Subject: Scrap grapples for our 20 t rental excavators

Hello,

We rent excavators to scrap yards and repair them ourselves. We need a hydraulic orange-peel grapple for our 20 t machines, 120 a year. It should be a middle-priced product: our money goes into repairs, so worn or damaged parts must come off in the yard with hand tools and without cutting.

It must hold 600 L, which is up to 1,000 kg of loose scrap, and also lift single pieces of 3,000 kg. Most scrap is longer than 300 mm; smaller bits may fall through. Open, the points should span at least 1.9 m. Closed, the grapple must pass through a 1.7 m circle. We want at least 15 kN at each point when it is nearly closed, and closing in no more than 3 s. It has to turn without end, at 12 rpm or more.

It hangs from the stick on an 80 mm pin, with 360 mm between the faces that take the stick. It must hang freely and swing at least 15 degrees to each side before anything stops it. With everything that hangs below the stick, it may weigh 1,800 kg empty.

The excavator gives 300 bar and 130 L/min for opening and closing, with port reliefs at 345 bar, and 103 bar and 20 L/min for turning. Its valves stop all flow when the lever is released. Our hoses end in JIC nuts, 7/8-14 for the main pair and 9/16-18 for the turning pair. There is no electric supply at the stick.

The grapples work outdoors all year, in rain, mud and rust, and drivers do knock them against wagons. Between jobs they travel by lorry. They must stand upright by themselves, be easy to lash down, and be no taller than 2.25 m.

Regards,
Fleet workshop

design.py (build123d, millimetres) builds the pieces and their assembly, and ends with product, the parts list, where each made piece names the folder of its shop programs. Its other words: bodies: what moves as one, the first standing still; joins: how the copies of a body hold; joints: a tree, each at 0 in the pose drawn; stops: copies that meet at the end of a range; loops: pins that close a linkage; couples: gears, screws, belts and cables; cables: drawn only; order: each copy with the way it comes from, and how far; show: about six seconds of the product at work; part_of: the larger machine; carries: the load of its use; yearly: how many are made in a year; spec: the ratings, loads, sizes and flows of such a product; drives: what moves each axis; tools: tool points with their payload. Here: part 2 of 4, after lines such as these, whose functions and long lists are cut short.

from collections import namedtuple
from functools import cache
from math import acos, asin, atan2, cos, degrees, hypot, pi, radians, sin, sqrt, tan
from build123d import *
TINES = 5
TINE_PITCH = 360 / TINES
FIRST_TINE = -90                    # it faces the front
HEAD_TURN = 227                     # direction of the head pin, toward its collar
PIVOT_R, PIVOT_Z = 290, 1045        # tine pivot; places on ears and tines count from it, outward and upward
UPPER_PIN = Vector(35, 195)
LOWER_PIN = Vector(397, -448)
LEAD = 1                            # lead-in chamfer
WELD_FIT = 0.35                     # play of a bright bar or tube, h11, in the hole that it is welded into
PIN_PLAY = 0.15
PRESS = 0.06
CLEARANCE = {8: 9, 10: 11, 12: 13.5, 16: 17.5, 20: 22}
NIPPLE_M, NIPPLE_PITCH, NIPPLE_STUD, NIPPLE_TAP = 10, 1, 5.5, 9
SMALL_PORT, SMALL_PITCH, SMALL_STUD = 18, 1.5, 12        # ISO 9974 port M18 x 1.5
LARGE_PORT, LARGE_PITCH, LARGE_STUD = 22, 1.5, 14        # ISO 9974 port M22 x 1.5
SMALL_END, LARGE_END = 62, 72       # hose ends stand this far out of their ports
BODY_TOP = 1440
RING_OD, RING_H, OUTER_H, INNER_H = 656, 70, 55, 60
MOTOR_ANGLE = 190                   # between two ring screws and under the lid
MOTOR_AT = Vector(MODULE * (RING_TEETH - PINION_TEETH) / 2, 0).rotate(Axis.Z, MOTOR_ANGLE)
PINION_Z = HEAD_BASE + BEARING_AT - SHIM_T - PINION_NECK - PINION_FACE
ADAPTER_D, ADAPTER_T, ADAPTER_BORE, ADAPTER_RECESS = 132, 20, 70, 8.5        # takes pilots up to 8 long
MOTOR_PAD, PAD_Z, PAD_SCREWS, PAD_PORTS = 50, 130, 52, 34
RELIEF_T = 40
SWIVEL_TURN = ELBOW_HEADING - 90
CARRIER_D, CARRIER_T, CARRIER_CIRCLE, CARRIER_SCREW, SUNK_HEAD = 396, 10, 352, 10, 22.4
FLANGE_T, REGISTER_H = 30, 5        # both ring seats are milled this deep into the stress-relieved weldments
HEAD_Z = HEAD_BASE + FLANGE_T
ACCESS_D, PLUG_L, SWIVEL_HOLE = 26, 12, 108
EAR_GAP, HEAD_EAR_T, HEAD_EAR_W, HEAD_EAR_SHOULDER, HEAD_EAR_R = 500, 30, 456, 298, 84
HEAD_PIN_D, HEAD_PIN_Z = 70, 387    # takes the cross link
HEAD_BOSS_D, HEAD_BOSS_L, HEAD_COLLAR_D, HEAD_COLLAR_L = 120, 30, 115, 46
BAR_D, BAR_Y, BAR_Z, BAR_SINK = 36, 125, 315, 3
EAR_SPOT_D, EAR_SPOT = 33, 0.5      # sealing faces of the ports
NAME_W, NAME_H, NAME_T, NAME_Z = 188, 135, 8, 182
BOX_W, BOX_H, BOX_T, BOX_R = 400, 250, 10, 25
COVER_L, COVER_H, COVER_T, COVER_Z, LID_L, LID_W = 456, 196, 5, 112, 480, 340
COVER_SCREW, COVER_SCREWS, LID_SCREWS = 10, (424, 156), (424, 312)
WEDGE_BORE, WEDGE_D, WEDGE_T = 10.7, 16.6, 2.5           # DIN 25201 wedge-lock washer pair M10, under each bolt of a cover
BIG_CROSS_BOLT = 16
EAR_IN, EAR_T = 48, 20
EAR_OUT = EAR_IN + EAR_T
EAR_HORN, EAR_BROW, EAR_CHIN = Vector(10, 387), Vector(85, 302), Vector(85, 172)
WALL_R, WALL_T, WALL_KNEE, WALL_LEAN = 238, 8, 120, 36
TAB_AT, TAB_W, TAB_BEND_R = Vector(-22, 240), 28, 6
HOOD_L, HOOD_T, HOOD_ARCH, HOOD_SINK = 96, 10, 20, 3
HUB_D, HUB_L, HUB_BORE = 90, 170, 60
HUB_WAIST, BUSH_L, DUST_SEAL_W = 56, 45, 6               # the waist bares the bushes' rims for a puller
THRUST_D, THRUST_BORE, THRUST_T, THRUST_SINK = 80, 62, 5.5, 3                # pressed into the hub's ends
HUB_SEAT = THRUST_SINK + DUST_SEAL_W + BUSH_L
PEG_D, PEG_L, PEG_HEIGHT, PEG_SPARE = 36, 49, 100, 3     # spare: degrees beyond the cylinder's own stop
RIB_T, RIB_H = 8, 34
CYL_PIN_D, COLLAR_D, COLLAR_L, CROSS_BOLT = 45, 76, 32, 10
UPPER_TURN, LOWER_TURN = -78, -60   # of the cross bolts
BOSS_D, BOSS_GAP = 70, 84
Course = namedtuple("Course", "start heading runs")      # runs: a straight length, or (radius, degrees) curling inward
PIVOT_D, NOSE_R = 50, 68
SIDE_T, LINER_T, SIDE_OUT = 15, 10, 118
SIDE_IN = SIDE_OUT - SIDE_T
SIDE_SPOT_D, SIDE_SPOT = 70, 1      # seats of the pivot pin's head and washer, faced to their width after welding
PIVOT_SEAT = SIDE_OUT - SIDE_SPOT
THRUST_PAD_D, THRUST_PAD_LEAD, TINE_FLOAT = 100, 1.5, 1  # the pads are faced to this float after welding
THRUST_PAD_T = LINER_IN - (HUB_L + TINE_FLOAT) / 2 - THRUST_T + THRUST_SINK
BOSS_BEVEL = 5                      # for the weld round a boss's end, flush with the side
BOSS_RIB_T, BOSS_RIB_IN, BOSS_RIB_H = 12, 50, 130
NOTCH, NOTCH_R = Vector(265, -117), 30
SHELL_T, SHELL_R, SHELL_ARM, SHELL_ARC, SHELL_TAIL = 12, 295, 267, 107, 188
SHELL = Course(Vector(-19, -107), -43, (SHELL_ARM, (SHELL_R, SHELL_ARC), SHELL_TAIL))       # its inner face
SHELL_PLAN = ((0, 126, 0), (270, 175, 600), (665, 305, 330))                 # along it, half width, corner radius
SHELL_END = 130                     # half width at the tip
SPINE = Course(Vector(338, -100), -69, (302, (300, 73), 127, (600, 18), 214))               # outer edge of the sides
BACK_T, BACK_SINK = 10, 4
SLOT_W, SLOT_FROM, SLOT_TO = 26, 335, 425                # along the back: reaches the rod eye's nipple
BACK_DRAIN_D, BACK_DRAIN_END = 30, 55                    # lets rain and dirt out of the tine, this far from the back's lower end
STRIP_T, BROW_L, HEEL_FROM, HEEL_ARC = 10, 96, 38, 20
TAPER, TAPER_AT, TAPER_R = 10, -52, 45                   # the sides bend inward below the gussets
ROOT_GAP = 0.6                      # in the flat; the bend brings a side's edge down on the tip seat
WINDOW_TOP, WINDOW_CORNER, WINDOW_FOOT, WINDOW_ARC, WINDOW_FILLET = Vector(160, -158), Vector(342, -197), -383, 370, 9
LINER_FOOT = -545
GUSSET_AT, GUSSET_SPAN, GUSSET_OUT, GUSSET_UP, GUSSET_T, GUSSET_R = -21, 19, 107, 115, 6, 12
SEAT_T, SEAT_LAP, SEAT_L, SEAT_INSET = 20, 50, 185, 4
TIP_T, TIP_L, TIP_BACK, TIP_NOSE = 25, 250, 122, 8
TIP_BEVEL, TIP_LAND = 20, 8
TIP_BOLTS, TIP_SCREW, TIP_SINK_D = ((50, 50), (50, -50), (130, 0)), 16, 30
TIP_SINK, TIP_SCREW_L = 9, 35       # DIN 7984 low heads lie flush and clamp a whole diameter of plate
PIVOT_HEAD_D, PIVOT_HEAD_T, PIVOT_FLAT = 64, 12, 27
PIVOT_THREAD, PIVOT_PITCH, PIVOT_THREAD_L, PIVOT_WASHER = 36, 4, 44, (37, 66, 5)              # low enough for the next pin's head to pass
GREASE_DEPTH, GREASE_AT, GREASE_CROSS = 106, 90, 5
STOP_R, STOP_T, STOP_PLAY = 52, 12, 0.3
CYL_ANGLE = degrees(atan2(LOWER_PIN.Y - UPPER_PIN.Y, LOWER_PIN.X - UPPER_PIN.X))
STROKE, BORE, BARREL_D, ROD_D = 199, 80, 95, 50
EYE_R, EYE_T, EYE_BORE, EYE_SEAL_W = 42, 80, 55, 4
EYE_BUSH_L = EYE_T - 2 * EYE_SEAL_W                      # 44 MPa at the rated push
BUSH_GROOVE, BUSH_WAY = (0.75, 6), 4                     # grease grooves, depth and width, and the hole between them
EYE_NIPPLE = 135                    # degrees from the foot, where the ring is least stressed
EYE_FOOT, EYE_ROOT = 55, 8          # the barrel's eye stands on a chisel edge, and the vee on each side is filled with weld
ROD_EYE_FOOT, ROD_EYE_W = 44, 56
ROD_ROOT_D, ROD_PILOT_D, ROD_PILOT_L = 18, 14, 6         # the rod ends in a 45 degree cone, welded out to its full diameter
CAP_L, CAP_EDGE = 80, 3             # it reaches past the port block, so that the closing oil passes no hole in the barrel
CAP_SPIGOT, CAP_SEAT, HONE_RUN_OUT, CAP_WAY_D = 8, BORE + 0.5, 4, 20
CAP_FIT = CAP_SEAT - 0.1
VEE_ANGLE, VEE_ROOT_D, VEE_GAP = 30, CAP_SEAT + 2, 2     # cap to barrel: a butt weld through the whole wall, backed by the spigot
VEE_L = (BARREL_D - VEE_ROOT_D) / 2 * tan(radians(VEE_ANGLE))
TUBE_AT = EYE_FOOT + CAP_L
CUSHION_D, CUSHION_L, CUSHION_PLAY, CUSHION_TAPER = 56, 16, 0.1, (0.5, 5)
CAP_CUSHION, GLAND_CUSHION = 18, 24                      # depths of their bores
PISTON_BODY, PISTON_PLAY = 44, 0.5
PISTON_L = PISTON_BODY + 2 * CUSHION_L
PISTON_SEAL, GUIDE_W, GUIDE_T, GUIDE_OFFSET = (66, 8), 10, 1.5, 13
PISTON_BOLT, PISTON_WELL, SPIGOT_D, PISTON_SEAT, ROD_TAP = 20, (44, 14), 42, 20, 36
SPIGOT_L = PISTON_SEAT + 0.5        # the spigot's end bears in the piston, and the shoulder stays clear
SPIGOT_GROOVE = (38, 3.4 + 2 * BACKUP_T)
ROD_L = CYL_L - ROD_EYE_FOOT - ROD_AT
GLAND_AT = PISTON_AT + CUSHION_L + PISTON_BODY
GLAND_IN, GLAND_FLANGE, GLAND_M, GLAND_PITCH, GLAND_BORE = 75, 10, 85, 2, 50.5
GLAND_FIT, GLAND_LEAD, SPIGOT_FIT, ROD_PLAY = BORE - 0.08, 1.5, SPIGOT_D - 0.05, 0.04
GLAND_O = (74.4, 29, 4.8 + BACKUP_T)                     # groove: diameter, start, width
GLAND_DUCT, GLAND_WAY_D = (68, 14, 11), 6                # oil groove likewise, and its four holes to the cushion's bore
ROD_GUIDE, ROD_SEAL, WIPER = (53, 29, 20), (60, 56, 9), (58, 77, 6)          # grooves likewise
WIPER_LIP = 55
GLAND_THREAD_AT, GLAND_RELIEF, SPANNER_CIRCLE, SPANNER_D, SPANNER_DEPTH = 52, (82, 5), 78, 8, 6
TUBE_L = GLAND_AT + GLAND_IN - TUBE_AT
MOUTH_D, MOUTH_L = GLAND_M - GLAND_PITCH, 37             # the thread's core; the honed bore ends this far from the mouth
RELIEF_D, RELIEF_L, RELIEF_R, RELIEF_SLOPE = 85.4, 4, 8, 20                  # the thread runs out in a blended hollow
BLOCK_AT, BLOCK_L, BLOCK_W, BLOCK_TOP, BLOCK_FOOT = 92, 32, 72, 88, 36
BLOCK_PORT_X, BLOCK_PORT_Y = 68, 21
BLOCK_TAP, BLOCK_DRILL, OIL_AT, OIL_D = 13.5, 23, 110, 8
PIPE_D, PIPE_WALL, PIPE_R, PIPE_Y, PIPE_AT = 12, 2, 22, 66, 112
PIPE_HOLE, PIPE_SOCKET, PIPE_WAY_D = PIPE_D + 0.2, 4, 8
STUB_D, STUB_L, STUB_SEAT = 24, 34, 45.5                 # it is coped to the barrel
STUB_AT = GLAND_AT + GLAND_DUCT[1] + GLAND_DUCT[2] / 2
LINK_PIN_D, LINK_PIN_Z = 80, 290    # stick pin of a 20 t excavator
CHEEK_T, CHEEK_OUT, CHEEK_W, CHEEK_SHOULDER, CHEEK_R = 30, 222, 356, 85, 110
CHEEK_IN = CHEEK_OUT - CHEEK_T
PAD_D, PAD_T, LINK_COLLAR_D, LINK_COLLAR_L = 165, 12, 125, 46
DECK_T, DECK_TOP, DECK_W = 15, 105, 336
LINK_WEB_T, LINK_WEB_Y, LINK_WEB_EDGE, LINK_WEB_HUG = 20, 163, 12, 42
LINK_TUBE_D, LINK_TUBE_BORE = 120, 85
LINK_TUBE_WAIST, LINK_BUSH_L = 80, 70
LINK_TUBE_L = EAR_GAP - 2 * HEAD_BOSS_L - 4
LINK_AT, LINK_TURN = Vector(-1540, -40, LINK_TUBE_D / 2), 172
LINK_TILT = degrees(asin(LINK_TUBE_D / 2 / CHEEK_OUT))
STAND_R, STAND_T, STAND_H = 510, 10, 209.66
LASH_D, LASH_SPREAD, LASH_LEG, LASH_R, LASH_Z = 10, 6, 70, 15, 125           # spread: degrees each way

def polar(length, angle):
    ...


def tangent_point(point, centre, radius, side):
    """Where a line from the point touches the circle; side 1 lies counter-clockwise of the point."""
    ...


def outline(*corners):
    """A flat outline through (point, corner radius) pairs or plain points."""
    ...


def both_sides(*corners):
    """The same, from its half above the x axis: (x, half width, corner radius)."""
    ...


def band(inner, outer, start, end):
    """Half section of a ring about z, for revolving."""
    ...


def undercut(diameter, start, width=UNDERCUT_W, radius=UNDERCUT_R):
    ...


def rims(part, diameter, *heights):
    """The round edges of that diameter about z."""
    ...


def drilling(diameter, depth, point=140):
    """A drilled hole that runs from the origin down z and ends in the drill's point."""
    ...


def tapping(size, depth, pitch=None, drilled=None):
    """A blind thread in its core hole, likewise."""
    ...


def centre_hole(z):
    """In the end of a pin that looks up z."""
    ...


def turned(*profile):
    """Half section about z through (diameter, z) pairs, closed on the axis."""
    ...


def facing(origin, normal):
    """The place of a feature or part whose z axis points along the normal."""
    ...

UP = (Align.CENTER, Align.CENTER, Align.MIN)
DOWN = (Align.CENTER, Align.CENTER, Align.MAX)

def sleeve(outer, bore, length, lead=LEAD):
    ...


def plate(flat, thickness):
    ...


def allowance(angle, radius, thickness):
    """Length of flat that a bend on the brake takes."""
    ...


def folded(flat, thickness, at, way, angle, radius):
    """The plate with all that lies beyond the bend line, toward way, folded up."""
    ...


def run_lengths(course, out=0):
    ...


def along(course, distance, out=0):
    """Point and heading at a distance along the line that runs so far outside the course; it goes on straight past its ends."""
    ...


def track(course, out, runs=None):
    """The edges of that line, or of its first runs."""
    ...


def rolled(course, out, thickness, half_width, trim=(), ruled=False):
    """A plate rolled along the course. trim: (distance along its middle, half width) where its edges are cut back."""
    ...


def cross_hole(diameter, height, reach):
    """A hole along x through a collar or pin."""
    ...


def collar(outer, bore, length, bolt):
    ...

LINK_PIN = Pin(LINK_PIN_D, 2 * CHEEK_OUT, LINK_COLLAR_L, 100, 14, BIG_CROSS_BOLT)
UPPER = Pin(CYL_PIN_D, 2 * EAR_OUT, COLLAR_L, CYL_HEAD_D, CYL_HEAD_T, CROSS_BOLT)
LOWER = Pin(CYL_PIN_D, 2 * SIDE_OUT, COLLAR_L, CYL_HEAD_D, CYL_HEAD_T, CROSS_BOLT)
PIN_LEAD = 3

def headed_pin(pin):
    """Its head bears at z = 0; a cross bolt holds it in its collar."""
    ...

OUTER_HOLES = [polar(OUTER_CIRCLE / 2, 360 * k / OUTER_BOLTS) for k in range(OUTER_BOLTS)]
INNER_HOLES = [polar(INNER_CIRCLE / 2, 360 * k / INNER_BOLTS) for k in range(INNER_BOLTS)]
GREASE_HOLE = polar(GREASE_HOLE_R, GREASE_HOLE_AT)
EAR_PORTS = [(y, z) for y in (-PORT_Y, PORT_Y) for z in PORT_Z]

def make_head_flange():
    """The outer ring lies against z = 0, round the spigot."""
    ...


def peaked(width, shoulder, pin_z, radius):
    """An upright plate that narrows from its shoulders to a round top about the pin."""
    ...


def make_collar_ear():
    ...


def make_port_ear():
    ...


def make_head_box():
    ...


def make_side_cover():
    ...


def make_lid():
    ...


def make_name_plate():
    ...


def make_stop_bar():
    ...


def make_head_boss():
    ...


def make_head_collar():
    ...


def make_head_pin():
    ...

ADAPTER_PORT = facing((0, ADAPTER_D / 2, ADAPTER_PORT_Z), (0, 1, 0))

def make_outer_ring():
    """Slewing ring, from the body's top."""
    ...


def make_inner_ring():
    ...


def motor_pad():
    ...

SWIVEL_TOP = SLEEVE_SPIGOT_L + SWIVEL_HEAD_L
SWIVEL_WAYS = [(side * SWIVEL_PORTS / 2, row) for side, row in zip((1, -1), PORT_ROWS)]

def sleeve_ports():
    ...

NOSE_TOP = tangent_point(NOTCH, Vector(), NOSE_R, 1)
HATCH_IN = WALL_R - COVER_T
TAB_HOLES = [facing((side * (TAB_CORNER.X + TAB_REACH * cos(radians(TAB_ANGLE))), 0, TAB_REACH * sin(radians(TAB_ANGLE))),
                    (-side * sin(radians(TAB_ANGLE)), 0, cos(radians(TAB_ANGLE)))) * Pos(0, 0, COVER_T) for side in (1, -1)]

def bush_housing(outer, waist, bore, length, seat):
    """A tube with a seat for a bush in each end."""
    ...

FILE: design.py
@cache
def make_hub():
    with BuildPart() as piece:
        add(bush_housing(HUB_D, HUB_WAIST, HUB_BORE, HUB_L, HUB_SEAT))
        for start in (0, HUB_L - THRUST_SINK):
            revolve(band(0, THRUST_D, start, start + THRUST_SINK), mode=Mode.SUBTRACT)
        chamfer(rims(piece, THRUST_D, 0, HUB_L), LEAD / 2)
        chamfer(rims(piece, HUB_BORE, THRUST_SINK, HUB_L - THRUST_SINK), LEAD)
    return piece.part


@cache
def make_stop_peg():
    """It stands on an ear and catches a tine that is swung open with its cylinder unpinned; in work the piston bottoms first."""
    with BuildPart() as piece:
        Cylinder(PEG_D / 2, PEG_L)
    return piece.part


@cache
def make_peg_rib():
    foot = PEG_L - 5
    with BuildPart() as piece:
        extrude(outline((0, 0), (foot, 0), (foot, 3), (3, RIB_H), (0, RIB_H)), RIB_T, dir=(0, 0, 1))
    return piece.part


EAR_BOSS_L, TINE_BOSS_L = EAR_IN - BOSS_GAP / 2, SIDE_OUT - BOSS_GAP / 2


@cache
def make_ear_boss():
    return sleeve(BOSS_D, CYL_PIN_D, EAR_BOSS_L)


@cache
def make_tine_boss():
    """It passes through rib, liner and side, and ends flush with the side at z = 0."""
    with BuildPart() as piece:
        add(sleeve(BOSS_D, CYL_PIN_D, TINE_BOSS_L, 0))
        chamfer(rims(piece, BOSS_D, 0), BOSS_BEVEL)
        chamfer(rims(piece, BOSS_D, TINE_BOSS_L) + rims(piece, CYL_PIN_D, 0, TINE_BOSS_L), LEAD)
    return piece.part


@cache
def make_pin_collar():
    return collar(COLLAR_D, CYL_PIN_D, COLLAR_L, CROSS_BOLT)


@cache
def make_pivot_bush():
    return sleeve(HUB_BORE + PRESS, PIVOT_D, BUSH_L)


@cache
def make_thrust_washer():
    return sleeve(THRUST_D + PRESS, THRUST_BORE, THRUST_T, LEAD / 2)


@cache
def make_thrust_pad():
    """It is welded on a liner at z = 0; its rim leads the tine over the hub's washers."""
    with BuildPart() as piece:
        add(sleeve(THRUST_PAD_D, PIVOT_D, THRUST_PAD_T, 0))
        chamfer(rims(piece, THRUST_PAD_D, THRUST_PAD_T), THRUST_PAD_LEAD)
    return piece.part


@cache
def make_upper_pin():
    return headed_pin(UPPER)


@cache
def make_lower_pin():
    return headed_pin(LOWER)


# ================================================================ tine
SHELL_CENTRE = SHELL.start + polar(SHELL_ARM, SHELL.heading) + polar(SHELL_R, SHELL.heading - 90)
SHELL_L = sum(run_lengths(SHELL, SHELL_T / 2))
TIP_AT, TIP_HEADING = along(SHELL, sum(run_lengths(SHELL, SHELL_T)), SHELL_T)       # on the shell's outer face
TAPER_POINT, TAPER_WAY = SHELL_CENTRE + polar(SHELL_R, TAPER_AT), polar(1, TAPER_AT - 90)
SPINE_END = along(SPINE, sum(run_lengths(SPINE)))[0]


def at_tip(ahead, out):
    return TIP_AT + polar(ahead, TIP_HEADING) + polar(out, TIP_HEADING + 90)


def arm_edges(corner):
    """The edge that sides and liners share: from the shell round the pivot to the corner of the back."""
    heel = along(SHELL, 0, SHELL_T)[0]
    nose = tangent_point(heel, Vector(), NOSE_R, -1)
    with BuildLine() as arm:
        Line(heel, nose)
        ThreePointArc(nose, (-NOSE_R, 0), NOSE_TOP)
        FilletPolyline(NOSE_TOP, NOTCH, corner, radius=NOTCH_R)
    return arm.edges()


def pin_bores():
    with BuildSketch() as bores:
        Circle(PIVOT_D / 2)
        with Locations(LOWER_PIN):
            Circle((BOSS_D + WELD_FIT) / 2)
    return bores.sketch


@cache
def side_flat():
    shell = track(SHELL, SHELL_T, 2)
    end = (SPINE_END - TIP_AT).dot(polar(1, TIP_HEADING))
    with BuildSketch() as window:
        add(outline(WINDOW_TOP, (WINDOW_TOP.X, WINDOW_FOOT), (WINDOW_CORNER.X, WINDOW_FOOT), WINDOW_CORNER))
        with Locations(SHELL_CENTRE):
            Circle(WINDOW_ARC, mode=Mode.SUBTRACT)
        fillet(window.vertices(), WINDOW_FILLET)
    with BuildSketch() as flat:
        with BuildLine():
            add(arm_edges(SPINE.start) + track(SPINE, 0) + shell)
            Polyline(shell[-1] @ 1, at_tip(-SEAT_LAP, ROOT_GAP), at_tip(-SEAT_LAP, SEAT_T + ROOT_GAP), at_tip(end, SEAT_T + 1.6 * ROOT_GAP), SPINE_END)
        make_face()
        add(window.sketch, mode=Mode.SUBTRACT)
        add(pin_bores(), mode=Mode.SUBTRACT)
    return flat.sketch


@cache
def make_right_side():
    with BuildPart() as piece:
        add(folded(side_flat(), SIDE_T, TAPER_POINT, TAPER_WAY, TAPER, TAPER_R))
        Cylinder(SIDE_SPOT_D / 2, SIDE_SPOT, align=UP, mode=Mode.SUBTRACT)
    return piece.part


@cache
def make_left_side():
    with BuildPart() as piece:
        add(make_right_side())
        mirror(about=Plane.XY, mode=Mode.REPLACE)
    return piece.part


@cache
def liner_flat():
    inside = -BACK_SINK - BACK_T
    back, shell = track(SPINE, inside, 2), track(SHELL, SHELL_T, 2)
    with BuildSketch() as flat:
        with BuildLine():
            add(arm_edges(back[0] @ 0) + back + shell)
            Line(back[-1] @ 1, shell[-1] @ 1)
        make_face()
        with Locations((0, LINER_FOOT)):
            Rectangle(1000, 400, align=(Align.CENTER, Align.MAX), mode=Mode.SUBTRACT)
        add(pin_bores(), mode=Mode.SUBTRACT)
    return flat.sketch


@cache
def make_liner():
    return plate(liner_flat(), LINER_T)


@cache
def make_boss_rib():
    """It ties the inner end of a boss to shell and back, beside the rod's eye."""
    with BuildPart() as piece:
        with BuildSketch():
            add(liner_flat())
            with Locations(LOWER_PIN):
                Rectangle(2 * SHELL_R, BOSS_RIB_H, mode=Mode.INTERSECT)
        extrude(amount=BOSS_RIB_T, dir=(0, 0, 1))
    return piece.part


def shell_flat():
    return both_sides(*SHELL_PLAN, (SHELL_L, SHELL_END, 0))


@cache
def make_shell():
    edge = Wire([e for e in shell_flat().edges() if e.center().Y > 1])
    trim = sorted((point.X, point.Y) for point in edge.positions([k / 40 for k in range(41)]))
    trim = [(2 * trim[0][0] - trim[1][0], 2 * trim[0][1] - trim[1][1]), *trim, (2 * trim[-1][0] - trim[-2][0], 2 * trim[-1][1] - trim[-2][1])]
    return rolled(SHELL, 0, SHELL_T, SHELL_PLAN[-1][1], trim)


BACK_MID = -BACK_SINK - BACK_T / 2
BACK_L = sum(run_lengths(SPINE, BACK_MID))
BACK_DRAIN_AT = BACK_L - BACK_DRAIN_END


def back_taper():
    """(distance, half width) where the back narrows between the bent sides."""
    runs = run_lengths(SPINE, BACK_MID)
    rows = [(s, (along(SPINE, s, BACK_MID)[0] - TAPER_POINT).dot(TAPER_WAY)) for s in (sum(runs[:3]), sum(runs[:3]) + runs[3] / 2, sum(runs[:4]), BACK_L)]
    return [(s, SIDE_IN - 0.6 - past * tan(radians(TAPER))) for s, past in rows]


@cache
def make_back():
    rows = back_taper()
    (last, narrow), (before, wide) = rows[-1], rows[-2]
    trim = [*rows[:-1], (last + 5, narrow - 5 * (wide - narrow) / (last - before))]
    with BuildPart() as piece:
        add(rolled(SPINE, -BACK_SINK - BACK_T, BACK_T, SIDE_IN, trim, ruled=True))
        walls = []
        for distance in (SLOT_FROM, SLOT_TO):
            point, heading = along(SPINE, distance, BACK_MID)
            walls.append(Plane(point, x_dir=(0, 0, 1), z_dir=polar(1, heading)))
            with Locations(facing(point, polar(1, heading + 90))):
                Cylinder(SLOT_W / 2, 2 * BACK_T, mode=Mode.SUBTRACT)
        radius = SPINE.runs[1][0] + BACK_MID
        centre = walls[0].origin + walls[0].z_dir.rotate(Axis.Z, -90) * radius
        with BuildSketch(walls[0]):
            Rectangle(SLOT_W, 2 * BACK_T)
        revolve(axis=Axis(centre, (0, 0, -1)), revolution_arc=degrees((SLOT_TO - SLOT_FROM) / radius), mode=Mode.SUBTRACT)
        point, heading = along(SPINE, BACK_DRAIN_AT, BACK_MID)
        with Locations(facing(point, polar(1, heading + 90))):
            Hole(BACK_DRAIN_D / 2, BACK_T)
    return piece.part


STRIP_W = 2 * (SIDE_IN - 8)


@cache
def make_brow_strip():
    with BuildPart() as piece:
        Box(BROW_L, STRIP_W, STRIP_T, align=(Align.MIN, Align.CENTER, Align.MIN))
    return piece.part


HEEL_R = SPINE.runs[1][0] - BACK_SINK
HEEL = Course(Vector(), 0, ((HEEL_R, HEEL_ARC),))


@cache
def make_heel_strip():
    return rolled(HEEL, 0, STRIP_T, STRIP_W / 2)


# A gusset is half a pyramid: its ridge runs from the shell's wing to the side, and each facet ends where these two meet.
GUSSET_RIDGE = Vector(GUSSET_UP, -GUSSET_OUT)            # x off the shell, y off the side, z along the tine
GUSSET_CORNER = Vector((SHELL_R + SHELL_T) * (cos(radians(GUSSET_SPAN)) - 1), -GUSSET_OUT, (SHELL_R + SHELL_T) * sin(radians(GUSSET_SPAN)))
GUSSET_ALONG = GUSSET_CORNER.dot(GUSSET_RIDGE.normalized())
GUSSET_FACET = GUSSET_CORNER - GUSSET_RIDGE.normalized() * GUSSET_ALONG
GUSSET_BEND = 180 - 2 * degrees(asin(GUSSET_FACET.normalized().Z))
GUSSET_SETBACK = GUSSET_R * tan(radians(GUSSET_BEND / 2))
GUSSET_ZONE = allowance(GUSSET_BEND, GUSSET_R, GUSSET_T)


def gusset_flat():
    share = GUSSET_SETBACK / GUSSET_FACET.length
    low = Vector(GUSSET_ZONE / 2, GUSSET_ALONG * share + 1.7)
    high = Vector(GUSSET_ZONE / 2, GUSSET_RIDGE.length - (GUSSET_RIDGE.length - GUSSET_ALONG) * share)
    point = Vector(GUSSET_ZONE / 2 + GUSSET_FACET.length - GUSSET_SETBACK, GUSSET_ALONG)
    with BuildSketch() as flat:
        with BuildLine():
            Polyline((0, high.Y), high, point)
            SagittaArc(point, low, -4.8)  # it follows the shell's curve
            Line(low, (0, low.Y))
            mirror(about=Plane.YZ)
        make_face()
        fillet(flat.vertices().group_by(Axis.X)[0] + flat.vertices().group_by(Axis.X)[-1], 4)
    return flat.sketch


@cache
def make_gusset():
    return folded(gusset_flat(), GUSSET_T, Vector(), Vector(1, 0), GUSSET_BEND, GUSSET_R)


def tip_width(ahead):
    return TIP_BACK - (TIP_BACK - TIP_NOSE) * ahead / TIP_L


@cache
def make_tip_seat():
    with BuildPart() as piece:
        extrude(both_sides((-SEAT_LAP, TIP_BACK - SEAT_INSET, 10), (0, TIP_BACK - SEAT_INSET, 30), (SEAT_L, tip_width(SEAT_L) - SEAT_INSET, 10)), SEAT_T, dir=(0, 0, 1))
        with Locations(*TIP_BOLTS):
            Hole(TIP_SCREW / 2)
    return piece.part


def tip_flat():
    return both_sides((0, TIP_BACK, 4), (TIP_L, TIP_NOSE, 4))


TIP_BEVEL_L = (TIP_T - TIP_LAND) / tan(radians(TIP_BEVEL))


@cache
def make_tip():
    with BuildPart() as piece:
        extrude(tip_flat(), TIP_T, dir=(0, 0, 1))
        with BuildSketch(Plane.XZ):
            Polygon((TIP_L - TIP_BEVEL_L, TIP_T), (TIP_L, TIP_LAND), (TIP_L, TIP_T), align=None)
        extrude(amount=TIP_BACK, both=True, mode=Mode.SUBTRACT)
        with Locations([(x, y, TIP_T) for x, y in TIP_BOLTS]):
            CounterBoreHole(CLEARANCE[TIP_SCREW] / 2, TIP_SINK_D / 2, TIP_SINK)
    return piece.part


@cache
def make_pin_stop():
    """It is welded on once the seat of the pin's head is faced."""
    with BuildPart() as piece:
        with BuildSketch():
            Circle(STOP_R)
            split(bisect_by=Plane.XZ.offset(-PIVOT_FLAT - STOP_PLAY), keep=Keep.BOTTOM)
            fillet(vertices().group_by(Axis.Y)[0], 3)
        extrude(amount=STOP_T)
    return piece.part


PIVOT_END_PLAY = 0.6                # the nut tightens on its shoulder and doesn't pinch the tine
PIVOT_SHANK = 2 * PIVOT_SEAT + PIVOT_END_PLAY
PIVOT_RELIEF = (34, 7, 2)           # an undercut: diameter, width, radius
PIVOT_LAND = 3                      # between shoulder and undercut: it centres the washer


@cache
def make_pivot_pin():
    shank, length = PIVOT_D - PIN_PLAY, PIVOT_SHANK + PIVOT_THREAD_L
    with BuildPart() as piece:
        Cylinder(shank / 2, PIVOT_SHANK, align=UP)
        Cylinder(PIVOT_THREAD / 2, length, align=UP)
        Cylinder(PIVOT_HEAD_D / 2, PIVOT_HEAD_T, align=DOWN)
        chamfer(rims(piece, PIVOT_THREAD, length), PIN_LEAD)
        chamfer(rims(piece, shank, PIVOT_SHANK), LEAD)
        fillet(rims(piece, PIVOT_THREAD, PIVOT_SHANK), LEAD / 2)
        chamfer(rims(piece, PIVOT_HEAD_D, -PIVOT_HEAD_T), 2 * LEAD)
        revolve(undercut(shank, 0), mode=Mode.SUBTRACT)
        revolve(undercut(PIVOT_RELIEF[0], PIVOT_SHANK + PIVOT_LAND, *PIVOT_RELIEF[1:]), mode=Mode.SUBTRACT)
        Box(PIVOT_HEAD_D, 2 * PIVOT_FLAT, 2 * length, mode=Mode.INTERSECT)
        add(centre_hole(length), mode=Mode.SUBTRACT)
        with Locations(facing((0, 0, -PIVOT_HEAD_T), (0, 0, -1))):
            add(tapping(NIPPLE_M, NIPPLE_TAP, NIPPLE_PITCH, GREASE_DEPTH), mode=Mode.SUBTRACT)
        with Locations(facing((0, 0, GREASE_AT), (1, 0, 0))):  # opens between the two bushes
            Cylinder(GREASE_CROSS / 2, PIVOT_D, align=UP, mode=Mode.SUBTRACT)
    return piece.part


# ================================================================ cylinder
def eye_flat(foot, width):
    corner = Vector(foot, width / 2)
    touch = tangent_point(corner, Vector(), EYE_R, 1)
    with BuildSketch() as flat:
        Circle(EYE_R)
        add(both_sides((touch.X, touch.Y, 0), (corner.X, corner.Y, 0)))
    return flat.sketch


def eye(flat):
    """Its foot points along x."""
    with BuildPart() as piece:
        extrude(flat, EYE_T / 2, both=True)
        Hole(EYE_BORE / 2)
        chamfer(rims(piece, EYE_BORE, -EYE_T / 2, EYE_T / 2), LEAD / 2)
        with Locations(facing((0, 0, 0), polar(1, EYE_NIPPLE))):
            Cylinder(NIPPLE_M / 2, EYE_R + 1, align=UP, mode=Mode.SUBTRACT)
    return piece.part


@cache
def make_eye():
    return eye(eye_flat(EYE_FOOT, EYE_ROOT))


@cache
def make_rod_eye():
    with BuildPart() as piece:
        add(eye(eye_flat(ROD_EYE_FOOT, ROD_EYE_W)))
        with Locations(facing((ROD_EYE_FOOT, 0, 0), (1, 0, 0))):  # centres the rod for welding
            add(drilling(ROD_PILOT_D, ROD_PILOT_L + 0.5, 118), mode=Mode.SUBTRACT)
    return piece.part


@cache
def make_eye_bush():
    depth, width = BUSH_GROOVE
    with BuildPart() as piece:
        add(sleeve(EYE_BORE + PRESS, CYL_PIN_D, EYE_BUSH_L))
        for diameter in (CYL_PIN_D, EYE_BORE):
            revolve(band(diameter - 2 * depth, diameter + 2 * depth, (EYE_BUSH_L - width) / 2, (EYE_BUSH_L + width) / 2), mode=Mode.SUBTRACT)
        add(cross_hole(BUSH_WAY, EYE_BUSH_L / 2, EYE_BORE), mode=Mode.SUBTRACT)
    return piece.part


OIL_WAY = Vector(BLOCK_PORT_X, -BLOCK_PORT_Y).normalized()
CAP_END = CAP_L + CAP_SPIGOT
CAP_WAY_L = EYE_FOOT + CAP_END - OIL_AT + OIL_D / 2 + 1


@cache
def make_cap():
    """The spigot's face stops the piston."""
    with BuildPart() as piece:
        revolve(turned((BARREL_D, 0), (BARREL_D, CAP_L - VEE_GAP - VEE_L), (VEE_ROOT_D, CAP_L - VEE_GAP), (VEE_ROOT_D, CAP_L), (CAP_FIT, CAP_L), (CAP_FIT, CAP_END)))
        with Locations((0, 0, CAP_END)):
            Hole(CUSHION_D / 2, CAP_CUSHION)
            add(drilling(CAP_WAY_D, CAP_WAY_L), mode=Mode.SUBTRACT)
        chamfer(rims(piece, BARREL_D, 0), CAP_EDGE)
        chamfer(rims(piece, CAP_FIT, CAP_END) + rims(piece, CUSHION_D, CAP_END), LEAD)
        with Locations(facing((0, 0, OIL_AT - EYE_FOOT), OIL_WAY)):
            Cylinder(OIL_D / 2, BARREL_D, align=UP, mode=Mode.SUBTRACT)
    return piece.part


RELIEF_AT = TUBE_L - MOUTH_L + (RELIEF_D - BORE) / 2 / tan(radians(RELIEF_SLOPE))
BARREL_THREAD_AT = RELIEF_AT + RELIEF_L + (RELIEF_D - GLAND_M) / 2 / tan(radians(RELIEF_SLOPE))


@cache
def make_barrel():
    with BuildPart() as piece:
        revolve(turned((VEE_ROOT_D, 0), (BARREL_D, VEE_L), (BARREL_D, TUBE_L)))
        revolve(turned((CAP_SEAT, 0), (CAP_SEAT, CAP_SPIGOT + HONE_RUN_OUT - 1), (BORE, CAP_SPIGOT + HONE_RUN_OUT), (BORE, TUBE_L - MOUTH_L),
                       (RELIEF_D, RELIEF_AT), (RELIEF_D, RELIEF_AT + RELIEF_L), (GLAND_M, BARREL_THREAD_AT), (GLAND_M, TUBE_L)), mode=Mode.SUBTRACT)
        fillet(rims(piece, RELIEF_D, RELIEF_AT), RELIEF_R)  # the slope also leads the seals in
        with Locations(facing((0, 0, STUB_AT - TUBE_AT), (0, 1, 0))):
            Cylinder(OIL_D / 2, BARREL_D, align=UP, mode=Mode.SUBTRACT)
    return piece.part


def block_flat():
    with BuildSketch() as flat:
        add(both_sides((BLOCK_FOOT, BLOCK_W / 2, 0), (BLOCK_TOP, BLOCK_W / 2, 3)))
        Circle(BARREL_D / 2, mode=Mode.SUBTRACT)
    return flat.sketch


@cache
def make_port_block():
    """One port opens into the cap under it, the other into the side pipe."""
    oil = OIL_AT - BLOCK_AT
    with BuildPart() as piece:
        extrude(block_flat(), BLOCK_L, dir=(0, 0, 1))
        with Locations([facing((BLOCK_PORT_X, side * BLOCK_PORT_Y, 0), (0, 0, -1)) for side in (1, -1)]):
            add(tapping(SMALL_PORT, BLOCK_TAP, SMALL_PITCH, BLOCK_DRILL), mode=Mode.SUBTRACT)
        with Locations(facing((0, 0, oil), OIL_WAY)):
            Cylinder(OIL_D / 2, hypot(BLOCK_PORT_X, BLOCK_PORT_Y), align=UP, mode=Mode.SUBTRACT)
        with Locations(facing((BLOCK_PORT_X, BLOCK_W / 2, PIPE_AT - BLOCK_AT), (0, 1, 0))):
            Cylinder(PIPE_WAY_D / 2, BLOCK_W / 2 - BLOCK_PORT_Y, align=DOWN, mode=Mode.SUBTRACT)
            Cylinder(PIPE_HOLE / 2, PIPE_SOCKET, align=DOWN, mode=Mode.SUBTRACT)
    return piece.part


PIPE_CORNERS = ((BLOCK_PORT_X, BLOCK_W / 2 - PIPE_SOCKET, PIPE_AT), (BLOCK_PORT_X, PIPE_Y, PIPE_AT), (0, PIPE_Y, PIPE_AT),
                (0, PIPE_Y, STUB_AT - STUB_D / 2 + PIPE_SOCKET + 1))


@cache
def make_side_pipe():
    with BuildPart() as piece:
        with BuildLine() as way:
            FilletPolyline(*PIPE_CORNERS, radius=PIPE_R)
        with BuildSketch(Plane(PIPE_CORNERS[0], z_dir=(0, 1, 0))):
            Circle(PIPE_D / 2)
            Circle(PIPE_D / 2 - PIPE_WALL, mode=Mode.SUBTRACT)
        sweep(path=way.wire())
    return piece.part


@cache
def make_stub():
    with BuildPart() as piece:
        Cylinder(STUB_D / 2, STUB_L, align=UP)
        chamfer(rims(piece, STUB_D, STUB_L), LEAD)
        with Locations((0, 0, -STUB_SEAT)):
            Cylinder(BARREL_D / 2, 2 * STUB_D, rotation=(0, 90, 0), mode=Mode.SUBTRACT)
        with Locations(facing((0, 0, 0), (0, 0, -1))):
            add(drilling(OIL_D, PIPE_Y - STUB_SEAT + OIL_D / 2 + 1), mode=Mode.SUBTRACT)
        with Locations(facing((STUB_D / 2, 0, PIPE_Y - STUB_SEAT), (1, 0, 0))):
            add(drilling(PIPE_WAY_D, STUB_D / 2), mode=Mode.SUBTRACT)
            Cylinder(PIPE_HOLE / 2, PIPE_SOCKET + 1, align=DOWN, mode=Mode.SUBTRACT)
    return piece.part


PISTON_MID = PISTON_L / 2
PISTON_GROOVES = [(PISTON_SEAL[0], PISTON_MID - PISTON_SEAL[1] / 2, PISTON_SEAL[1]),
                  *[(BORE - 2 * GUIDE_T, PISTON_MID + side * GUIDE_OFFSET - GUIDE_W / 2, GUIDE_W) for side in (-1, 1)]]


@cache
def make_piston():
    boss, land, (deep, long) = CUSHION_D - CUSHION_PLAY, BORE - PISTON_PLAY, CUSHION_TAPER
    with BuildPart() as piece:
        revolve(turned((boss - 2 * deep, 0), (boss, long), (boss, PISTON_L - long), (boss - 2 * deep, PISTON_L)))
        revolve(band(0, land, CUSHION_L, PISTON_L - CUSHION_L))
        for diameter, start, width in PISTON_GROOVES:
            revolve(band(diameter, BORE, start, start + width), mode=Mode.SUBTRACT)
        Hole(CLEARANCE[PISTON_BOLT] / 2)
        revolve(band(0, PISTON_WELL[0], 0, PISTON_WELL[1]), mode=Mode.SUBTRACT)
        revolve(band(0, SPIGOT_D, PISTON_L - PISTON_SEAT, PISTON_L), mode=Mode.SUBTRACT)
        chamfer(rims(piece, SPIGOT_D, PISTON_L) + rims(piece, land, CUSHION_L, PISTON_L - CUSHION_L), LEAD)
    return piece.part


ROD_FIT, ROD_PILOT_FIT = ROD_D - ROD_PLAY, ROD_PILOT_D - 0.1
ROD_CONE = (ROD_FIT - ROD_ROOT_D) / 2


@cache
def make_rod():
    """Its shoulder is at z = 0."""
    with BuildPart() as piece:
        revolve(turned((SPIGOT_FIT, -SPIGOT_L), (SPIGOT_FIT, 0), (ROD_FIT, 0), (ROD_FIT, ROD_L - ROD_CONE), (ROD_ROOT_D, ROD_L),
                       (ROD_PILOT_FIT, ROD_L), (ROD_PILOT_FIT, ROD_L + ROD_PILOT_L)))
        chamfer(rims(piece, SPIGOT_FIT, -SPIGOT_L) + rims(piece, ROD_FIT, 0) + rims(piece, ROD_PILOT_FIT, ROD_L + ROD_PILOT_L), LEAD)
        revolve(band(SPIGOT_GROOVE[0], ROD_D, -(SPIGOT_L + SPIGOT_GROOVE[1]) / 2, -(SPIGOT_L - SPIGOT_GROOVE[1]) / 2), mode=Mode.SUBTRACT)
        with Locations(facing((0, 0, -SPIGOT_L), (0, 0, -1))):
            add(tapping(PISTON_BOLT, ROD_TAP), mode=Mode.SUBTRACT)
    return piece.part


GLAND_L = GLAND_IN + GLAND_FLANGE
SPANNER_HOLES = [polar(SPANNER_CIRCLE / 2, 45 + 90 * k) for k in range(4)]

@cache
def make_gland():
    """Its nose stops the piston."""
    with BuildPart() as piece:
        revolve(band(GLAND_BORE, GLAND_FIT, 0, GLAND_IN))
        revolve(band(GLAND_BORE, GLAND_M, GLAND_THREAD_AT, GLAND_IN - GLAND_RELIEF[1]))
        revolve(band(GLAND_BORE, GLAND_RELIEF[0], GLAND_THREAD_AT, GLAND_IN))
        revolve(band(GLAND_BORE, BARREL_D, GLAND_IN, GLAND_L))
        for diameter, start, width in (GLAND_DUCT, GLAND_O):
            revolve(band(diameter, BORE, start, start + width), mode=Mode.SUBTRACT)
        for diameter, start, width in ((CUSHION_D, 0, GLAND_CUSHION), ROD_GUIDE, ROD_SEAL, WIPER):
            revolve(band(0, diameter, start, start + width), mode=Mode.SUBTRACT)
        revolve(band(0, WIPER_LIP, WIPER[1], GLAND_L), mode=Mode.SUBTRACT)
        chamfer(rims(piece, GLAND_FIT, 0) + rims(piece, BARREL_D, GLAND_L) + rims(piece, CUSHION_D, 0), LEAD)
        chamfer(rims(piece, GLAND_M, GLAND_THREAD_AT), GLAND_LEAD)
        for turn in (0, 90):
            add(cross_hole(GLAND_WAY_D, STUB_AT - GLAND_AT, BORE).rotate(Axis.Z, turn), mode=Mode.SUBTRACT)
        with Locations([hole + Vector(0, 0, GLAND_L) for hole in SPANNER_HOLES]):
            add(drilling(SPANNER_D, SPANNER_DEPTH), mode=Mode.SUBTRACT)
    return piece.part


# ================================================================ cross link and stand
@cache
def make_link_cheek():
    with BuildPart() as piece:
        extrude(peaked(CHEEK_W, CHEEK_SHOULDER, LINK_PIN_Z, CHEEK_R), CHEEK_T, dir=(0, 0, 1))
        with Locations((0, LINK_PIN_Z)):
            Hole(LINK_PIN_D / 2)
    return piece.part


def make_link_deck():
    with BuildPart() as piece:
        Box(2 * CHEEK_IN, DECK_W, DECK_T, align=UP)
    return piece.part


@cache
def make_link_web():
    top, toe = DECK_TOP - DECK_T, LINK_TUBE_D / 2 - LINK_WEB_HUG / 7
    with BuildPart() as piece:
        with BuildSketch():
            add(outline((-CHEEK_IN, top), (-CHEEK_IN, LINK_WEB_EDGE), (-toe, -LINK_WEB_HUG), (toe, -LINK_WEB_HUG), (CHEEK_IN, LINK_WEB_EDGE), (CHEEK_IN, top)))
            Circle((LINK_TUBE_D + WELD_FIT) / 2, mode=Mode.SUBTRACT)
        extrude(amount=LINK_WEB_T, dir=(0, 0, 1))
    return piece.part


def make_link_tube():
    with BuildPart() as piece:
        add(bush_housing(LINK_TUBE_D, LINK_TUBE_WAIST, LINK_TUBE_BORE, LINK_TUBE_L, LINK_BUSH_L))
        with Locations(facing((0, 0, LINK_TUBE_L / 2), (1, 0, 0))):  # for a nipple
            Cylinder(NIPPLE_M / 2, LINK_TUBE_D, align=UP, mode=Mode.SUBTRACT)
    return piece.part


@cache
def make_link_bush():
    return sleeve(LINK_TUBE_BORE + PRESS, HEAD_PIN_D, LINK_BUSH_L)


@cache
def make_link_pad():
    return sleeve(PAD_D, LINK_PIN_D, PAD_T, 0)


def make_link_collar():
    return collar(LINK_COLLAR_D, LINK_PIN_D, LINK_COLLAR_L, BIG_CROSS_BOLT)


def make_link_pin():
    return headed_pin(LINK_PIN)


@cache
def make_stand_half():
    with BuildPart() as piece:
        revolve(band(2 * STAND_R, 2 * STAND_OUT, 0, STAND_H), revolution_arc=180)
    return piece.part


STAND_OUT = STAND_R + STAND_T
LASH_CORNERS = [polar(STAND_OUT + out, side * LASH_SPREAD) - Vector(STAND_OUT, 0) for out, side in ((0, -1), (LASH_LEG / 2, -1), (LASH_LEG, 0), (LASH_LEG / 2, 1), (0, 1))]


@cache
def make_lashing_eye():
    """A vee of rod; its two ends stand square on the stand."""
    with BuildPart() as piece:
        with BuildLine() as way:
            FilletPolyline(*LASH_CORNERS, radius=LASH_R)
        with BuildSketch(Plane(LASH_CORNERS[0], z_dir=LASH_CORNERS[1] - LASH_CORNERS[0])):
            Circle(LASH_D / 2)
        sweep(path=way.wire())
    return piece.part


# ================================================================ standard parts
HEXAGON = {10: (16, 6.4), 12: (18, 7.5), 16: (24, 10), 20: (30, 12.5)}       # across flats, head height
SOCKET = {8: (13, 6), 10: (16, 8), 12: (18, 10), 16: (24, 14)}               # head diameter, key
LOW_HEAD = {16: (24, 9, 12, 5.5)}                                            # DIN 7984: head diameter and height, key, its depth
LOCK_NUT = {10: (16, 8.4, 11.4), 16: (24, 14.8, 19.6), 36: (55, 25, 36)}     # across flats, thread, height


def hexagon(flats, start, end):
    with BuildPart() as block:
        with BuildSketch(Plane.XY.offset(start)):
            RegularPolygon(flats / 2, 6, major_radius=False)
        extrude(amount=end - start)
        with BuildSketch(Plane.XZ):
            edge = flats * 0.06
            Polygon((0, start), (flats / 2 - 0.1, start), (flats * 0.6, start + edge), (flats * 0.6, end - edge), (flats / 2 - 0.1, end), (0, end), align=None)
        revolve(mode=Mode.INTERSECT)
    return block.part


@cache
def make_hex_bolt(size, length):
    with BuildPart() as piece:
        add(hexagon(HEXAGON[size][0], 0, HEXAGON[size][1]))
        Cylinder(size / 2, length, align=DOWN)
        chamfer(rims(piece, size, -length), 0.6)
    return piece.part


@cache
def make_cap_screw(size, length):
    head, key = SOCKET[size]
    with BuildPart() as piece:
        Cylinder(head / 2, size, align=UP)
        Cylinder(size / 2, length, align=DOWN)
        chamfer(rims(piece, size, -length) + rims(piece, head, size), 0.6)
        with BuildSketch(Plane.XY.offset(size)):
            RegularPolygon(key / 2, 6, major_radius=False)
        extrude(amount=-0.55 * size, mode=Mode.SUBTRACT)
    return piece.part


@cache
def make_low_head_screw(size, length):
    head, height, key, depth = LOW_HEAD[size]
    with BuildPart() as piece:
        Cylinder(head / 2, height, align=UP)
        Cylinder(size / 2, length, align=DOWN)
        chamfer(rims(piece, size, -length) + rims(piece, head, height), 0.6)
        with BuildSketch(Plane.XY.offset(height)):
            RegularPolygon(key / 2, 6, major_radius=False)
        extrude(amount=-depth, mode=Mode.SUBTRACT)
    return piece.part


@cache
def make_sunk_screw(length):
    with BuildPart() as piece:
        Cone(CARRIER_SCREW / 2, SUNK_HEAD / 2, (SUNK_HEAD - CARRIER_SCREW) / 2, align=DOWN)
        Cylinder(CARRIER_SCREW / 2, length, align=DOWN)
        with BuildSketch():
            RegularPolygon(3, 6, major_radius=False)
        extrude(amount=-4.4, mode=Mode.SUBTRACT)
    return piece.part


@cache
def make_lock_nut(size):
    flats, thread, height = LOCK_NUT[size]
    with BuildPart() as piece:
        add(hexagon(flats, 0, thread))
        Cylinder(0.47 * flats, height, align=UP)
        fillet(rims(piece, 0.94 * flats, height), 0.06 * flats)
        Hole(size / 2)
    return piece.part


@cache
def make_nipple():
    with BuildPart() as piece:
        Cylinder(NIPPLE_M / 2, NIPPLE_STUD, align=DOWN)
        add(hexagon(11, 0, 3.5))
        Cylinder(2.4, 8, align=UP)
        with Locations((0, 0, 8.5)):
            Sphere(3.25)
    return piece.part


Fitting = namedtuple("Fitting", "port stud flats nut ferrule length bore cone")
SMALL = Fitting(SMALL_PORT, SMALL_STUD, 24, 22, 23, SMALL_END, 9, None)
SMALL_JIC = SMALL._replace(nut=19, bore=7.5, cone=14.3)                      # JIC 3/8: thread 9/16-18 UNF
LARGE = Fitting(LARGE_PORT, LARGE_STUD, 27, 27, 31, LARGE_END, 12, 22.2)     # JIC 5/8: thread 7/8-14 UNF


@cache
def make_supply_end(size):
    """Union nut and crimped ferrule."""
    with BuildPart() as piece:
        revolve(band(0, size.port - 2, 11, size.length))
        add(hexagon(size.nut, 11, 27))
        revolve(band(0, size.ferrule, 30, size.length))
        chamfer(rims(piece, size.ferrule, 30, size.length), 1.4)
        Hole(size.bore / 2)
    return piece.part


@cache
def make_hose_end(size):
    """The same on a stud adapter."""
    with BuildPart() as piece:
        add(make_supply_end(size))
        revolve(band(0, size.port, -size.stud, 0))
        add(hexagon(size.flats, 0, 8))
        revolve(band(0, size.port - 2, 0, 11))
        Hole(size.bore / 2)
    return piece.part


@cache
def make_hose_elbow(size, height, reach, radius):
    with BuildPart() as piece:
        with BuildLine() as way:
            FilletPolyline((0, 0, 0), (0, 0, height), (reach, 0, height), radius=radius)
        with BuildSketch():
            Circle(size.port / 2 - 2)
        sweep(path=way.wire())
        revolve(band(0, size.port, -size.stud, 0))
        add(hexagon(size.flats, 0, 8))
        add(hexagon(size.nut, 11, 27))
        with Locations(facing((reach, 0, height), (1, 0, 0))):
            Cylinder(size.ferrule / 2, size.length - 30, align=DOWN)
        with BuildSketch():
            Circle(size.bore / 2)
        sweep(path=way.wire(), mode=Mode.SUBTRACT)
        Cylinder(size.bore / 2, size.stud, align=DOWN, mode=Mode.SUBTRACT)
    return piece.part


@cache
def make_port_adapter(size):
    """Metric stud to a 37 degree JIC cone, long series."""
    nose = size.length - 20
    with BuildPart() as piece:
        revolve(band(0, size.port, -size.stud, 0))
        add(hexagon(size.flats, 0, 14))
        revolve(band(0, size.cone - 2, 0, 22))
        revolve(band(0, size.cone, 22, nose))
        chamfer(rims(piece, size.cone, nose), 3)
        Hole(size.bore / 2)
    return piece.part


@cache
def make_grease_union():
    """Push-in union for a 6 mm grease line."""
    with BuildPart() as piece:
        Cylinder(NIPPLE_M / 2, 7, align=DOWN)
        add(hexagon(13, 0, 7))
        Cylinder(5.5, 18, align=UP)
        Hole(2)
    return piece.part


@cache
def make_nipple_extension():
    with BuildPart() as piece:
        Cylinder(NIPPLE_M / 2, 7, align=DOWN)
        add(hexagon(22, 0, 12))
        with Locations((0, 0, 12)):
            CounterBoreHole(2, NIPPLE_M / 2, 8)
    return piece.part


@cache
def make_plain_ring(inner, outer, width):
    """A washer, shim, back-up ring or guide band."""
    return sleeve(outer, inner, width, 0)


@cache
def make_plug(diameter):
    return sleeve(diameter, 0, PLUG_L, 0)


@cache
def make_seal(inner, outer, width, faces=1):
    """Two lips with a vee between them, toward z = 0; a double-acting seal has them on both faces."""
    wall = (outer - inner) / 2
    with BuildPart() as piece:
        revolve(band(inner, outer, 0, width))
        for face, root in ((0, 0.6 * width / faces), (width, 0.7 * width))[:faces]:
            with BuildSketch(Plane.XZ):
                Polygon((inner / 2 + wall / 5, face), (outer / 2 - wall / 5, face), (inner / 2 + wall / 2, root), align=None)
            revolve(mode=Mode.SUBTRACT)
    return piece.part


@cache
def make_o_ring(bore, cord):
    with BuildPart() as piece:
        Torus((bore + cord) / 2, cord / 2)
    return piece.part


# ================================================================ places
ALL = range(TINES)
SIDES = (1, -1)
HEAD = Rot(0, 0, HEAD_TURN) * Pos(0, 0, HEAD_Z)
RING = Rot(0, 0, HEAD_TURN) * Pos(0, 0, BODY_TOP)
BODY = Rot(0, 0, FIRST_TINE) * Pos(0, 0, BODY_TOP)
SWIVEL = RING * Rot(0, 0, SWIVEL_TURN)
DRIVE = HEAD * Pos(MOTOR_AT)
MOTOR = DRIVE * Pos(0, 0, ADAPTER_T)
SHAFT = MOTOR * Rot(0, 0, MOTOR_ANGLE)
PINION = SHAFT * Pos(0, 0, PINION_Z - HEAD_Z - ADAPTER_T)
RELIEF = MOTOR * motor_pad().location
LINK_GROUND = Pos(LINK_AT.X, LINK_AT.Y) * Rot(0, 0, LINK_TURN)
LINK = LINK_GROUND * Pos(0, 0, LINK_AT.Z) * Rot(0, -LINK_TILT, 0)
FLIP = Rot(180, 0, 0)


def frame(origin, x, z):
    return Plane(origin, x_dir=x, z_dir=z).location


def station(k):
    """At the pivot of tine k: x outward, y along the pivot, z up."""
    return Rot(0, 0, FIRST_TINE + k * TINE_PITCH) * Pos(PIVOT_R, 0, PIVOT_Z)


def on(k, point=Vector(), y=0, way=-1, turn=0):
    """A place whose z axis runs along tine k's pivot, to the side that way says."""
    return station(k) * Pos(point.X, y, point.Y) * Rot(90, 0, 0) * Rot(0, 0, turn) * (FLIP if way > 0 else Location())


def across(k, point, heading):
    """A place in the middle of tine k, with x along the heading and z outward from it."""
    return on(k, point, turn=heading) * Rot(-90, 0, 0)


def cylinder_at(k, distance=0):
    return on(k, UPPER_PIN, turn=CYL_ANGLE) * frame((distance, 0, 0), (0, 1, 0), (1, 0, 0))


def bay(k):
    """Between tine k and the next, at the height of the pivots: x outward, z up."""
    return Rot(0, 0, FIRST_TINE + (k + 0.5) * TINE_PITCH) * Pos(0, 0, PIVOT_Z)


def wall_at(k):
    return bay(k) * Pos(WALL_R, 0, WALL_KNEE) * Rot(0, WALL_LEAN, 0) * frame((0, 0, 0), (0, 0, -1), (-1, 0, 0))


def hood_at(k):
    slope = degrees(atan2(EAR_BROW.Y - EAR_HORN.Y, EAR_BROW.X - EAR_HORN.X))
    return across(k, EAR_HORN, slope) * Pos(2, 0, -HOOD_SINK - HOOD_T)


def gusset_at(k, side):
    foot, out = SHELL_CENTRE + polar(SHELL_R + SHELL_T, GUSSET_AT), polar(1, GUSSET_AT)
    out = Vector(out.X, 0, out.Y)
    apex = frame((foot.X, side * (SIDE_OUT + GUSSET_OUT), foot.Y), out, out.cross(Vector(0, side, 0)))
    return station(k) * apex * frame((0, 0, 0), -GUSSET_FACET, GUSSET_RIDGE.cross(GUSSET_FACET)) * Pos(GUSSET_ZONE / 2 - GUSSET_SETBACK, 0, -GUSSET_T)


def heel_at(k):
    point, heading = along(SPINE, SPINE.runs[0] + radians(HEEL_FROM) * HEEL_R, -BACK_SINK)
    return on(k, point, turn=heading)


def on_ear(x, y=0, z=0, way=1):
    """A place on the head whose z axis runs along the head pin."""
    return HEAD * frame((x, y, z), (0, way, 0), (way, 0, 0))


def on_cheek(x, z=0, way=1):
    return LINK * frame((x, 0, z), (0, way, 0), (way, 0, 0))


def cross_bolt(place, diameter, length, side):
    """Head (side 1) or nut (side -1) of the bolt through a collar."""
    return place * facing((side * diameter / 2, 0, length / 2), (side, 0, 0))


EYES = [on(k, UPPER_PIN, turn=CYL_ANGLE) for k in ALL] + [on(k, LOWER_PIN, way=1, turn=CYL_ANGLE + 180) for k in ALL]
COLLARS = [on(k, pin, y, 1, turn + 180) for pin, y, turn in ((UPPER_PIN, EAR_OUT, UPPER_TURN), (LOWER_PIN, SIDE_OUT, LOWER_TURN)) for k in ALL]
HEAD_COLLAR, LINK_COLLAR = on_ear(EAR_GAP / 2 + HEAD_EAR_T, 0, HEAD_PIN_Z), on_cheek(CHEEK_OUT, LINK_PIN_Z)
COVERS = [HEAD * frame((0, side * BOX_W / 2, COVER_Z), (1, 0, 0), (0, side, 0)) for side in SIDES]
LID = HEAD * Pos(0, 0, BOX_H)
COVER_BOLTS = [place * Pos(0, 0, COVER_T) * spot for place, screws in (*((c, COVER_SCREWS) for c in COVERS), (LID, LID_SCREWS)) for spot in GridLocations(*screws, 2, 2)]
HATCHES = [bay(k) * frame((HATCH_IN, 0, TAB_AT.Y), (0, 1, 0), (1, 0, 0)) for k in ALL]
TAB_BOLTS = [place * hole for place in HATCHES for hole in TAB_HOLES]
TIPS = [across(k, TIP_AT, TIP_HEADING) for k in ALL]
LINK_TUBE = LINK * frame((0, -LINK_TUBE_L / 2, 0), (1, 0, 0), (0, 1, 0))
OUTSIDE_PLUGS = [k for k, hole in enumerate(INNER_HOLES) if abs(hole.Y) > BOX_W / 2]

SLEEVE_ENDS = [BODY * frame(port.position, (0, 0, -1), Plane(port).z_dir) for port in sleeve_ports()]
BLOCK_ENDS = [cylinder_at(k, BLOCK_AT) * Pos(BLOCK_PORT_X, -side * BLOCK_PORT_Y) * FLIP for k in ALL for side in SIDES]
RELIEF_ENDS = [RELIEF * Pos(0, -side * PAD_PORTS / 2, RELIEF_T) for side in SIDES]
EAR_ENDS = [on_ear(-EAR_GAP / 2 - EAR_SPOT, y, z) for y, z in EAR_PORTS]
ADAPTERS = [on_ear(EAR_SPOT - EAR_GAP / 2 - HEAD_EAR_T, y, z, -1) for y, z in EAR_PORTS]
ELBOWS = [SWIVEL * Pos(0, y, SWIVEL_TOP) * Rot(0, 0, 90) for y, _ in SWIVEL_WAYS]
GREASE_UNIONS = [*[on_ear(EAR_GAP / 2, y, z, -1) for y, z in EAR_PORTS[2:]], HEAD * Pos(GREASE_HOLE), DRIVE * ADAPTER_PORT]

THIN_LOOP = ((340, 330, 120), (290, 400, 45), (120, 430, 70), (-60, 330, 130), (-125, 170, 195), (-115, 0, 215), (-85, -130, 275), (-35, -105, 390),
             (5, 20, 432), (55, 185, 380), (60, 262, 220), (20, 290, 85), (-70, 400, 48), (-160, 500, SMALL.ferrule / 2), (-210, 515, SMALL.ferrule / 2))
THIN_HOSES = [[Vector(p) + Vector(-24, 0, 0) * k + Vector(0, -26, 0) * k * (n < 3 or n > 11) for n, p in enumerate(THIN_LOOP)] for k in range(2)]
THICK_LOOP = ((-330, 390), (-180, 385), (-20, 365), (150, 300), (265, 160), (290, -20), (235, -200), (60, -295), (-130, -280), (-270, -150), (-305, 20), (-340, 140), (-355, 240))
THICK_HOSES = [[Vector(x * spread, y * spread, LARGE.ferrule / 2) for x, y in THICK_LOOP] for spread in (1, 1.12)]


def loose_end(points, size):
    """The fitting at the start of a loose hose; its ferrule points along the hose."""
    way = (points[1] - points[0]).normalized()
    return LINK_GROUND * frame(points[0] - way * size.length, way.cross(Vector(0, 0, 1)), way)


if __name__ == "__main__":
    assembly = Compound(children=[
        *[Rot(0, 0, 180 * k) * make_stand_half() for k in range(2)],  # Stand half
        *[Rot(0, 0, FIRST_TINE + k * TINE_PITCH) * Pos(STAND_OUT, 0, LASH_Z) * make_lashing_eye() for k in ALL],  # Lashing eye

        *[on_cheek(x) * make_link_cheek() for x in (CHEEK_IN, -CHEEK_OUT)],  # Link cheek
        LINK * Pos(0, 0, DECK_TOP - DECK_T) * make_link_deck(),  # Link deck-1
        *[LINK * Pos(0, y) * Rot(90, 0, 0) * make_link_web() for y in (LINK_WEB_Y, LINK_WEB_T - LINK_WEB_Y)],  # Link web
        LINK_TUBE * make_link_tube(),  # Link tube-1
        *[LINK_TUBE * Pos(0, 0, z) * make_link_bush() for z in (0, LINK_TUBE_L - LINK_BUSH_L)],  # Link bush
        *[on_cheek(side * CHEEK_IN, LINK_PIN_Z, -side) * make_link_pad() for side in SIDES],  # Link pad
        LINK_COLLAR * make_link_collar(),  # Link collar-1
        on_cheek(-CHEEK_OUT, LINK_PIN_Z) * make_link_pin(),  # Link pin-1
        cross_bolt(LINK_COLLAR, LINK_COLLAR_D, LINK_COLLAR_L, 1) * make_hex_bolt(16, 150),  # Link cross bolt-1
        cross_bolt(LINK_COLLAR, LINK_COLLAR_D, LINK_COLLAR_L, -1) * make_lock_nut(16),  # Large lock nut-1

        HEAD * Pos(0, 0, -FLANGE_T) * make_head_flange(),  # Head flange-1
        on_ear(EAR_GAP / 2) * make_collar_ear(),  # Collar ear-1
        on_ear(-EAR_GAP / 2 - HEAD_EAR_T) * make_port_ear(),  # Port ear-1
        HEAD * make_head_box(),  # Head box-1
        *[on_ear(0, side * BAR_Y, BAR_Z) * make_stop_bar() for side in SIDES],  # Stop bar
        *[on_ear(side * EAR_GAP / 2, 0, HEAD_PIN_Z, -side) * make_head_boss() for side in SIDES],  # Head boss
        HEAD_COLLAR * make_head_collar(),  # Head collar-1
        on_ear(EAR_GAP / 2 + HEAD_EAR_T, 0, NAME_Z) * make_name_plate(),  # Name plate-1
        on_ear(-EAR_GAP / 2 - HEAD_EAR_T, 0, HEAD_PIN_Z) * make_head_pin(),  # Head pin-1
        cross_bolt(HEAD_COLLAR, HEAD_COLLAR_D, HEAD_COLLAR_L, 1) * make_hex_bolt(16, 140),  # Head cross bolt-1
        cross_bolt(HEAD_COLLAR, HEAD_COLLAR_D, HEAD_COLLAR_L, -1) * make_lock_nut(16),  # Large lock nut-2
        *[place * make_side_cover() for place in COVERS],  # Side cover
        LID * make_lid(),  # Lid-1
        *[place * make_plain_ring(WEDGE_BORE, WEDGE_D, WEDGE_T) for place in COVER_BOLTS],  # Cover lock washer
        *[place * Pos(0, 0, WEDGE_T) * make_hex_bolt(10, 20) for place in COVER_BOLTS],  # Cover bolt
        *[HEAD * Pos(INNER_HOLES[k]) * Pos(0, 0, -PLUG_L) * make_plug(ACCESS_D + 0.4) for k in OUTSIDE_PLUGS],  # Access plug
        *[place * make_port_adapter(LARGE) for place in ADAPTERS[:2]],  # Large adapter
        *[place * make_port_adapter(SMALL_JIC) for place in ADAPTERS[2:]],  # Small adapter
        *[on_ear(EAR_GAP / 2 + HEAD_EAR_T, y, z) * make_nipple_extension() for y, z in EAR_PORTS[2:]],  # Nipple extension
        *[place * make_grease_union() for place in GREASE_UNIONS],  # Grease union

        RING * make_outer_ring(),  # Outer ring-1
        RING * make_inner_ring(),  # Inner ring-1
        *[RING * Pos(hole) * Pos(0, 0, RING_H - OUTER_H) * FLIP * make_hex_bolt(16, 80) for hole in OUTER_HOLES],  # Ring bolt
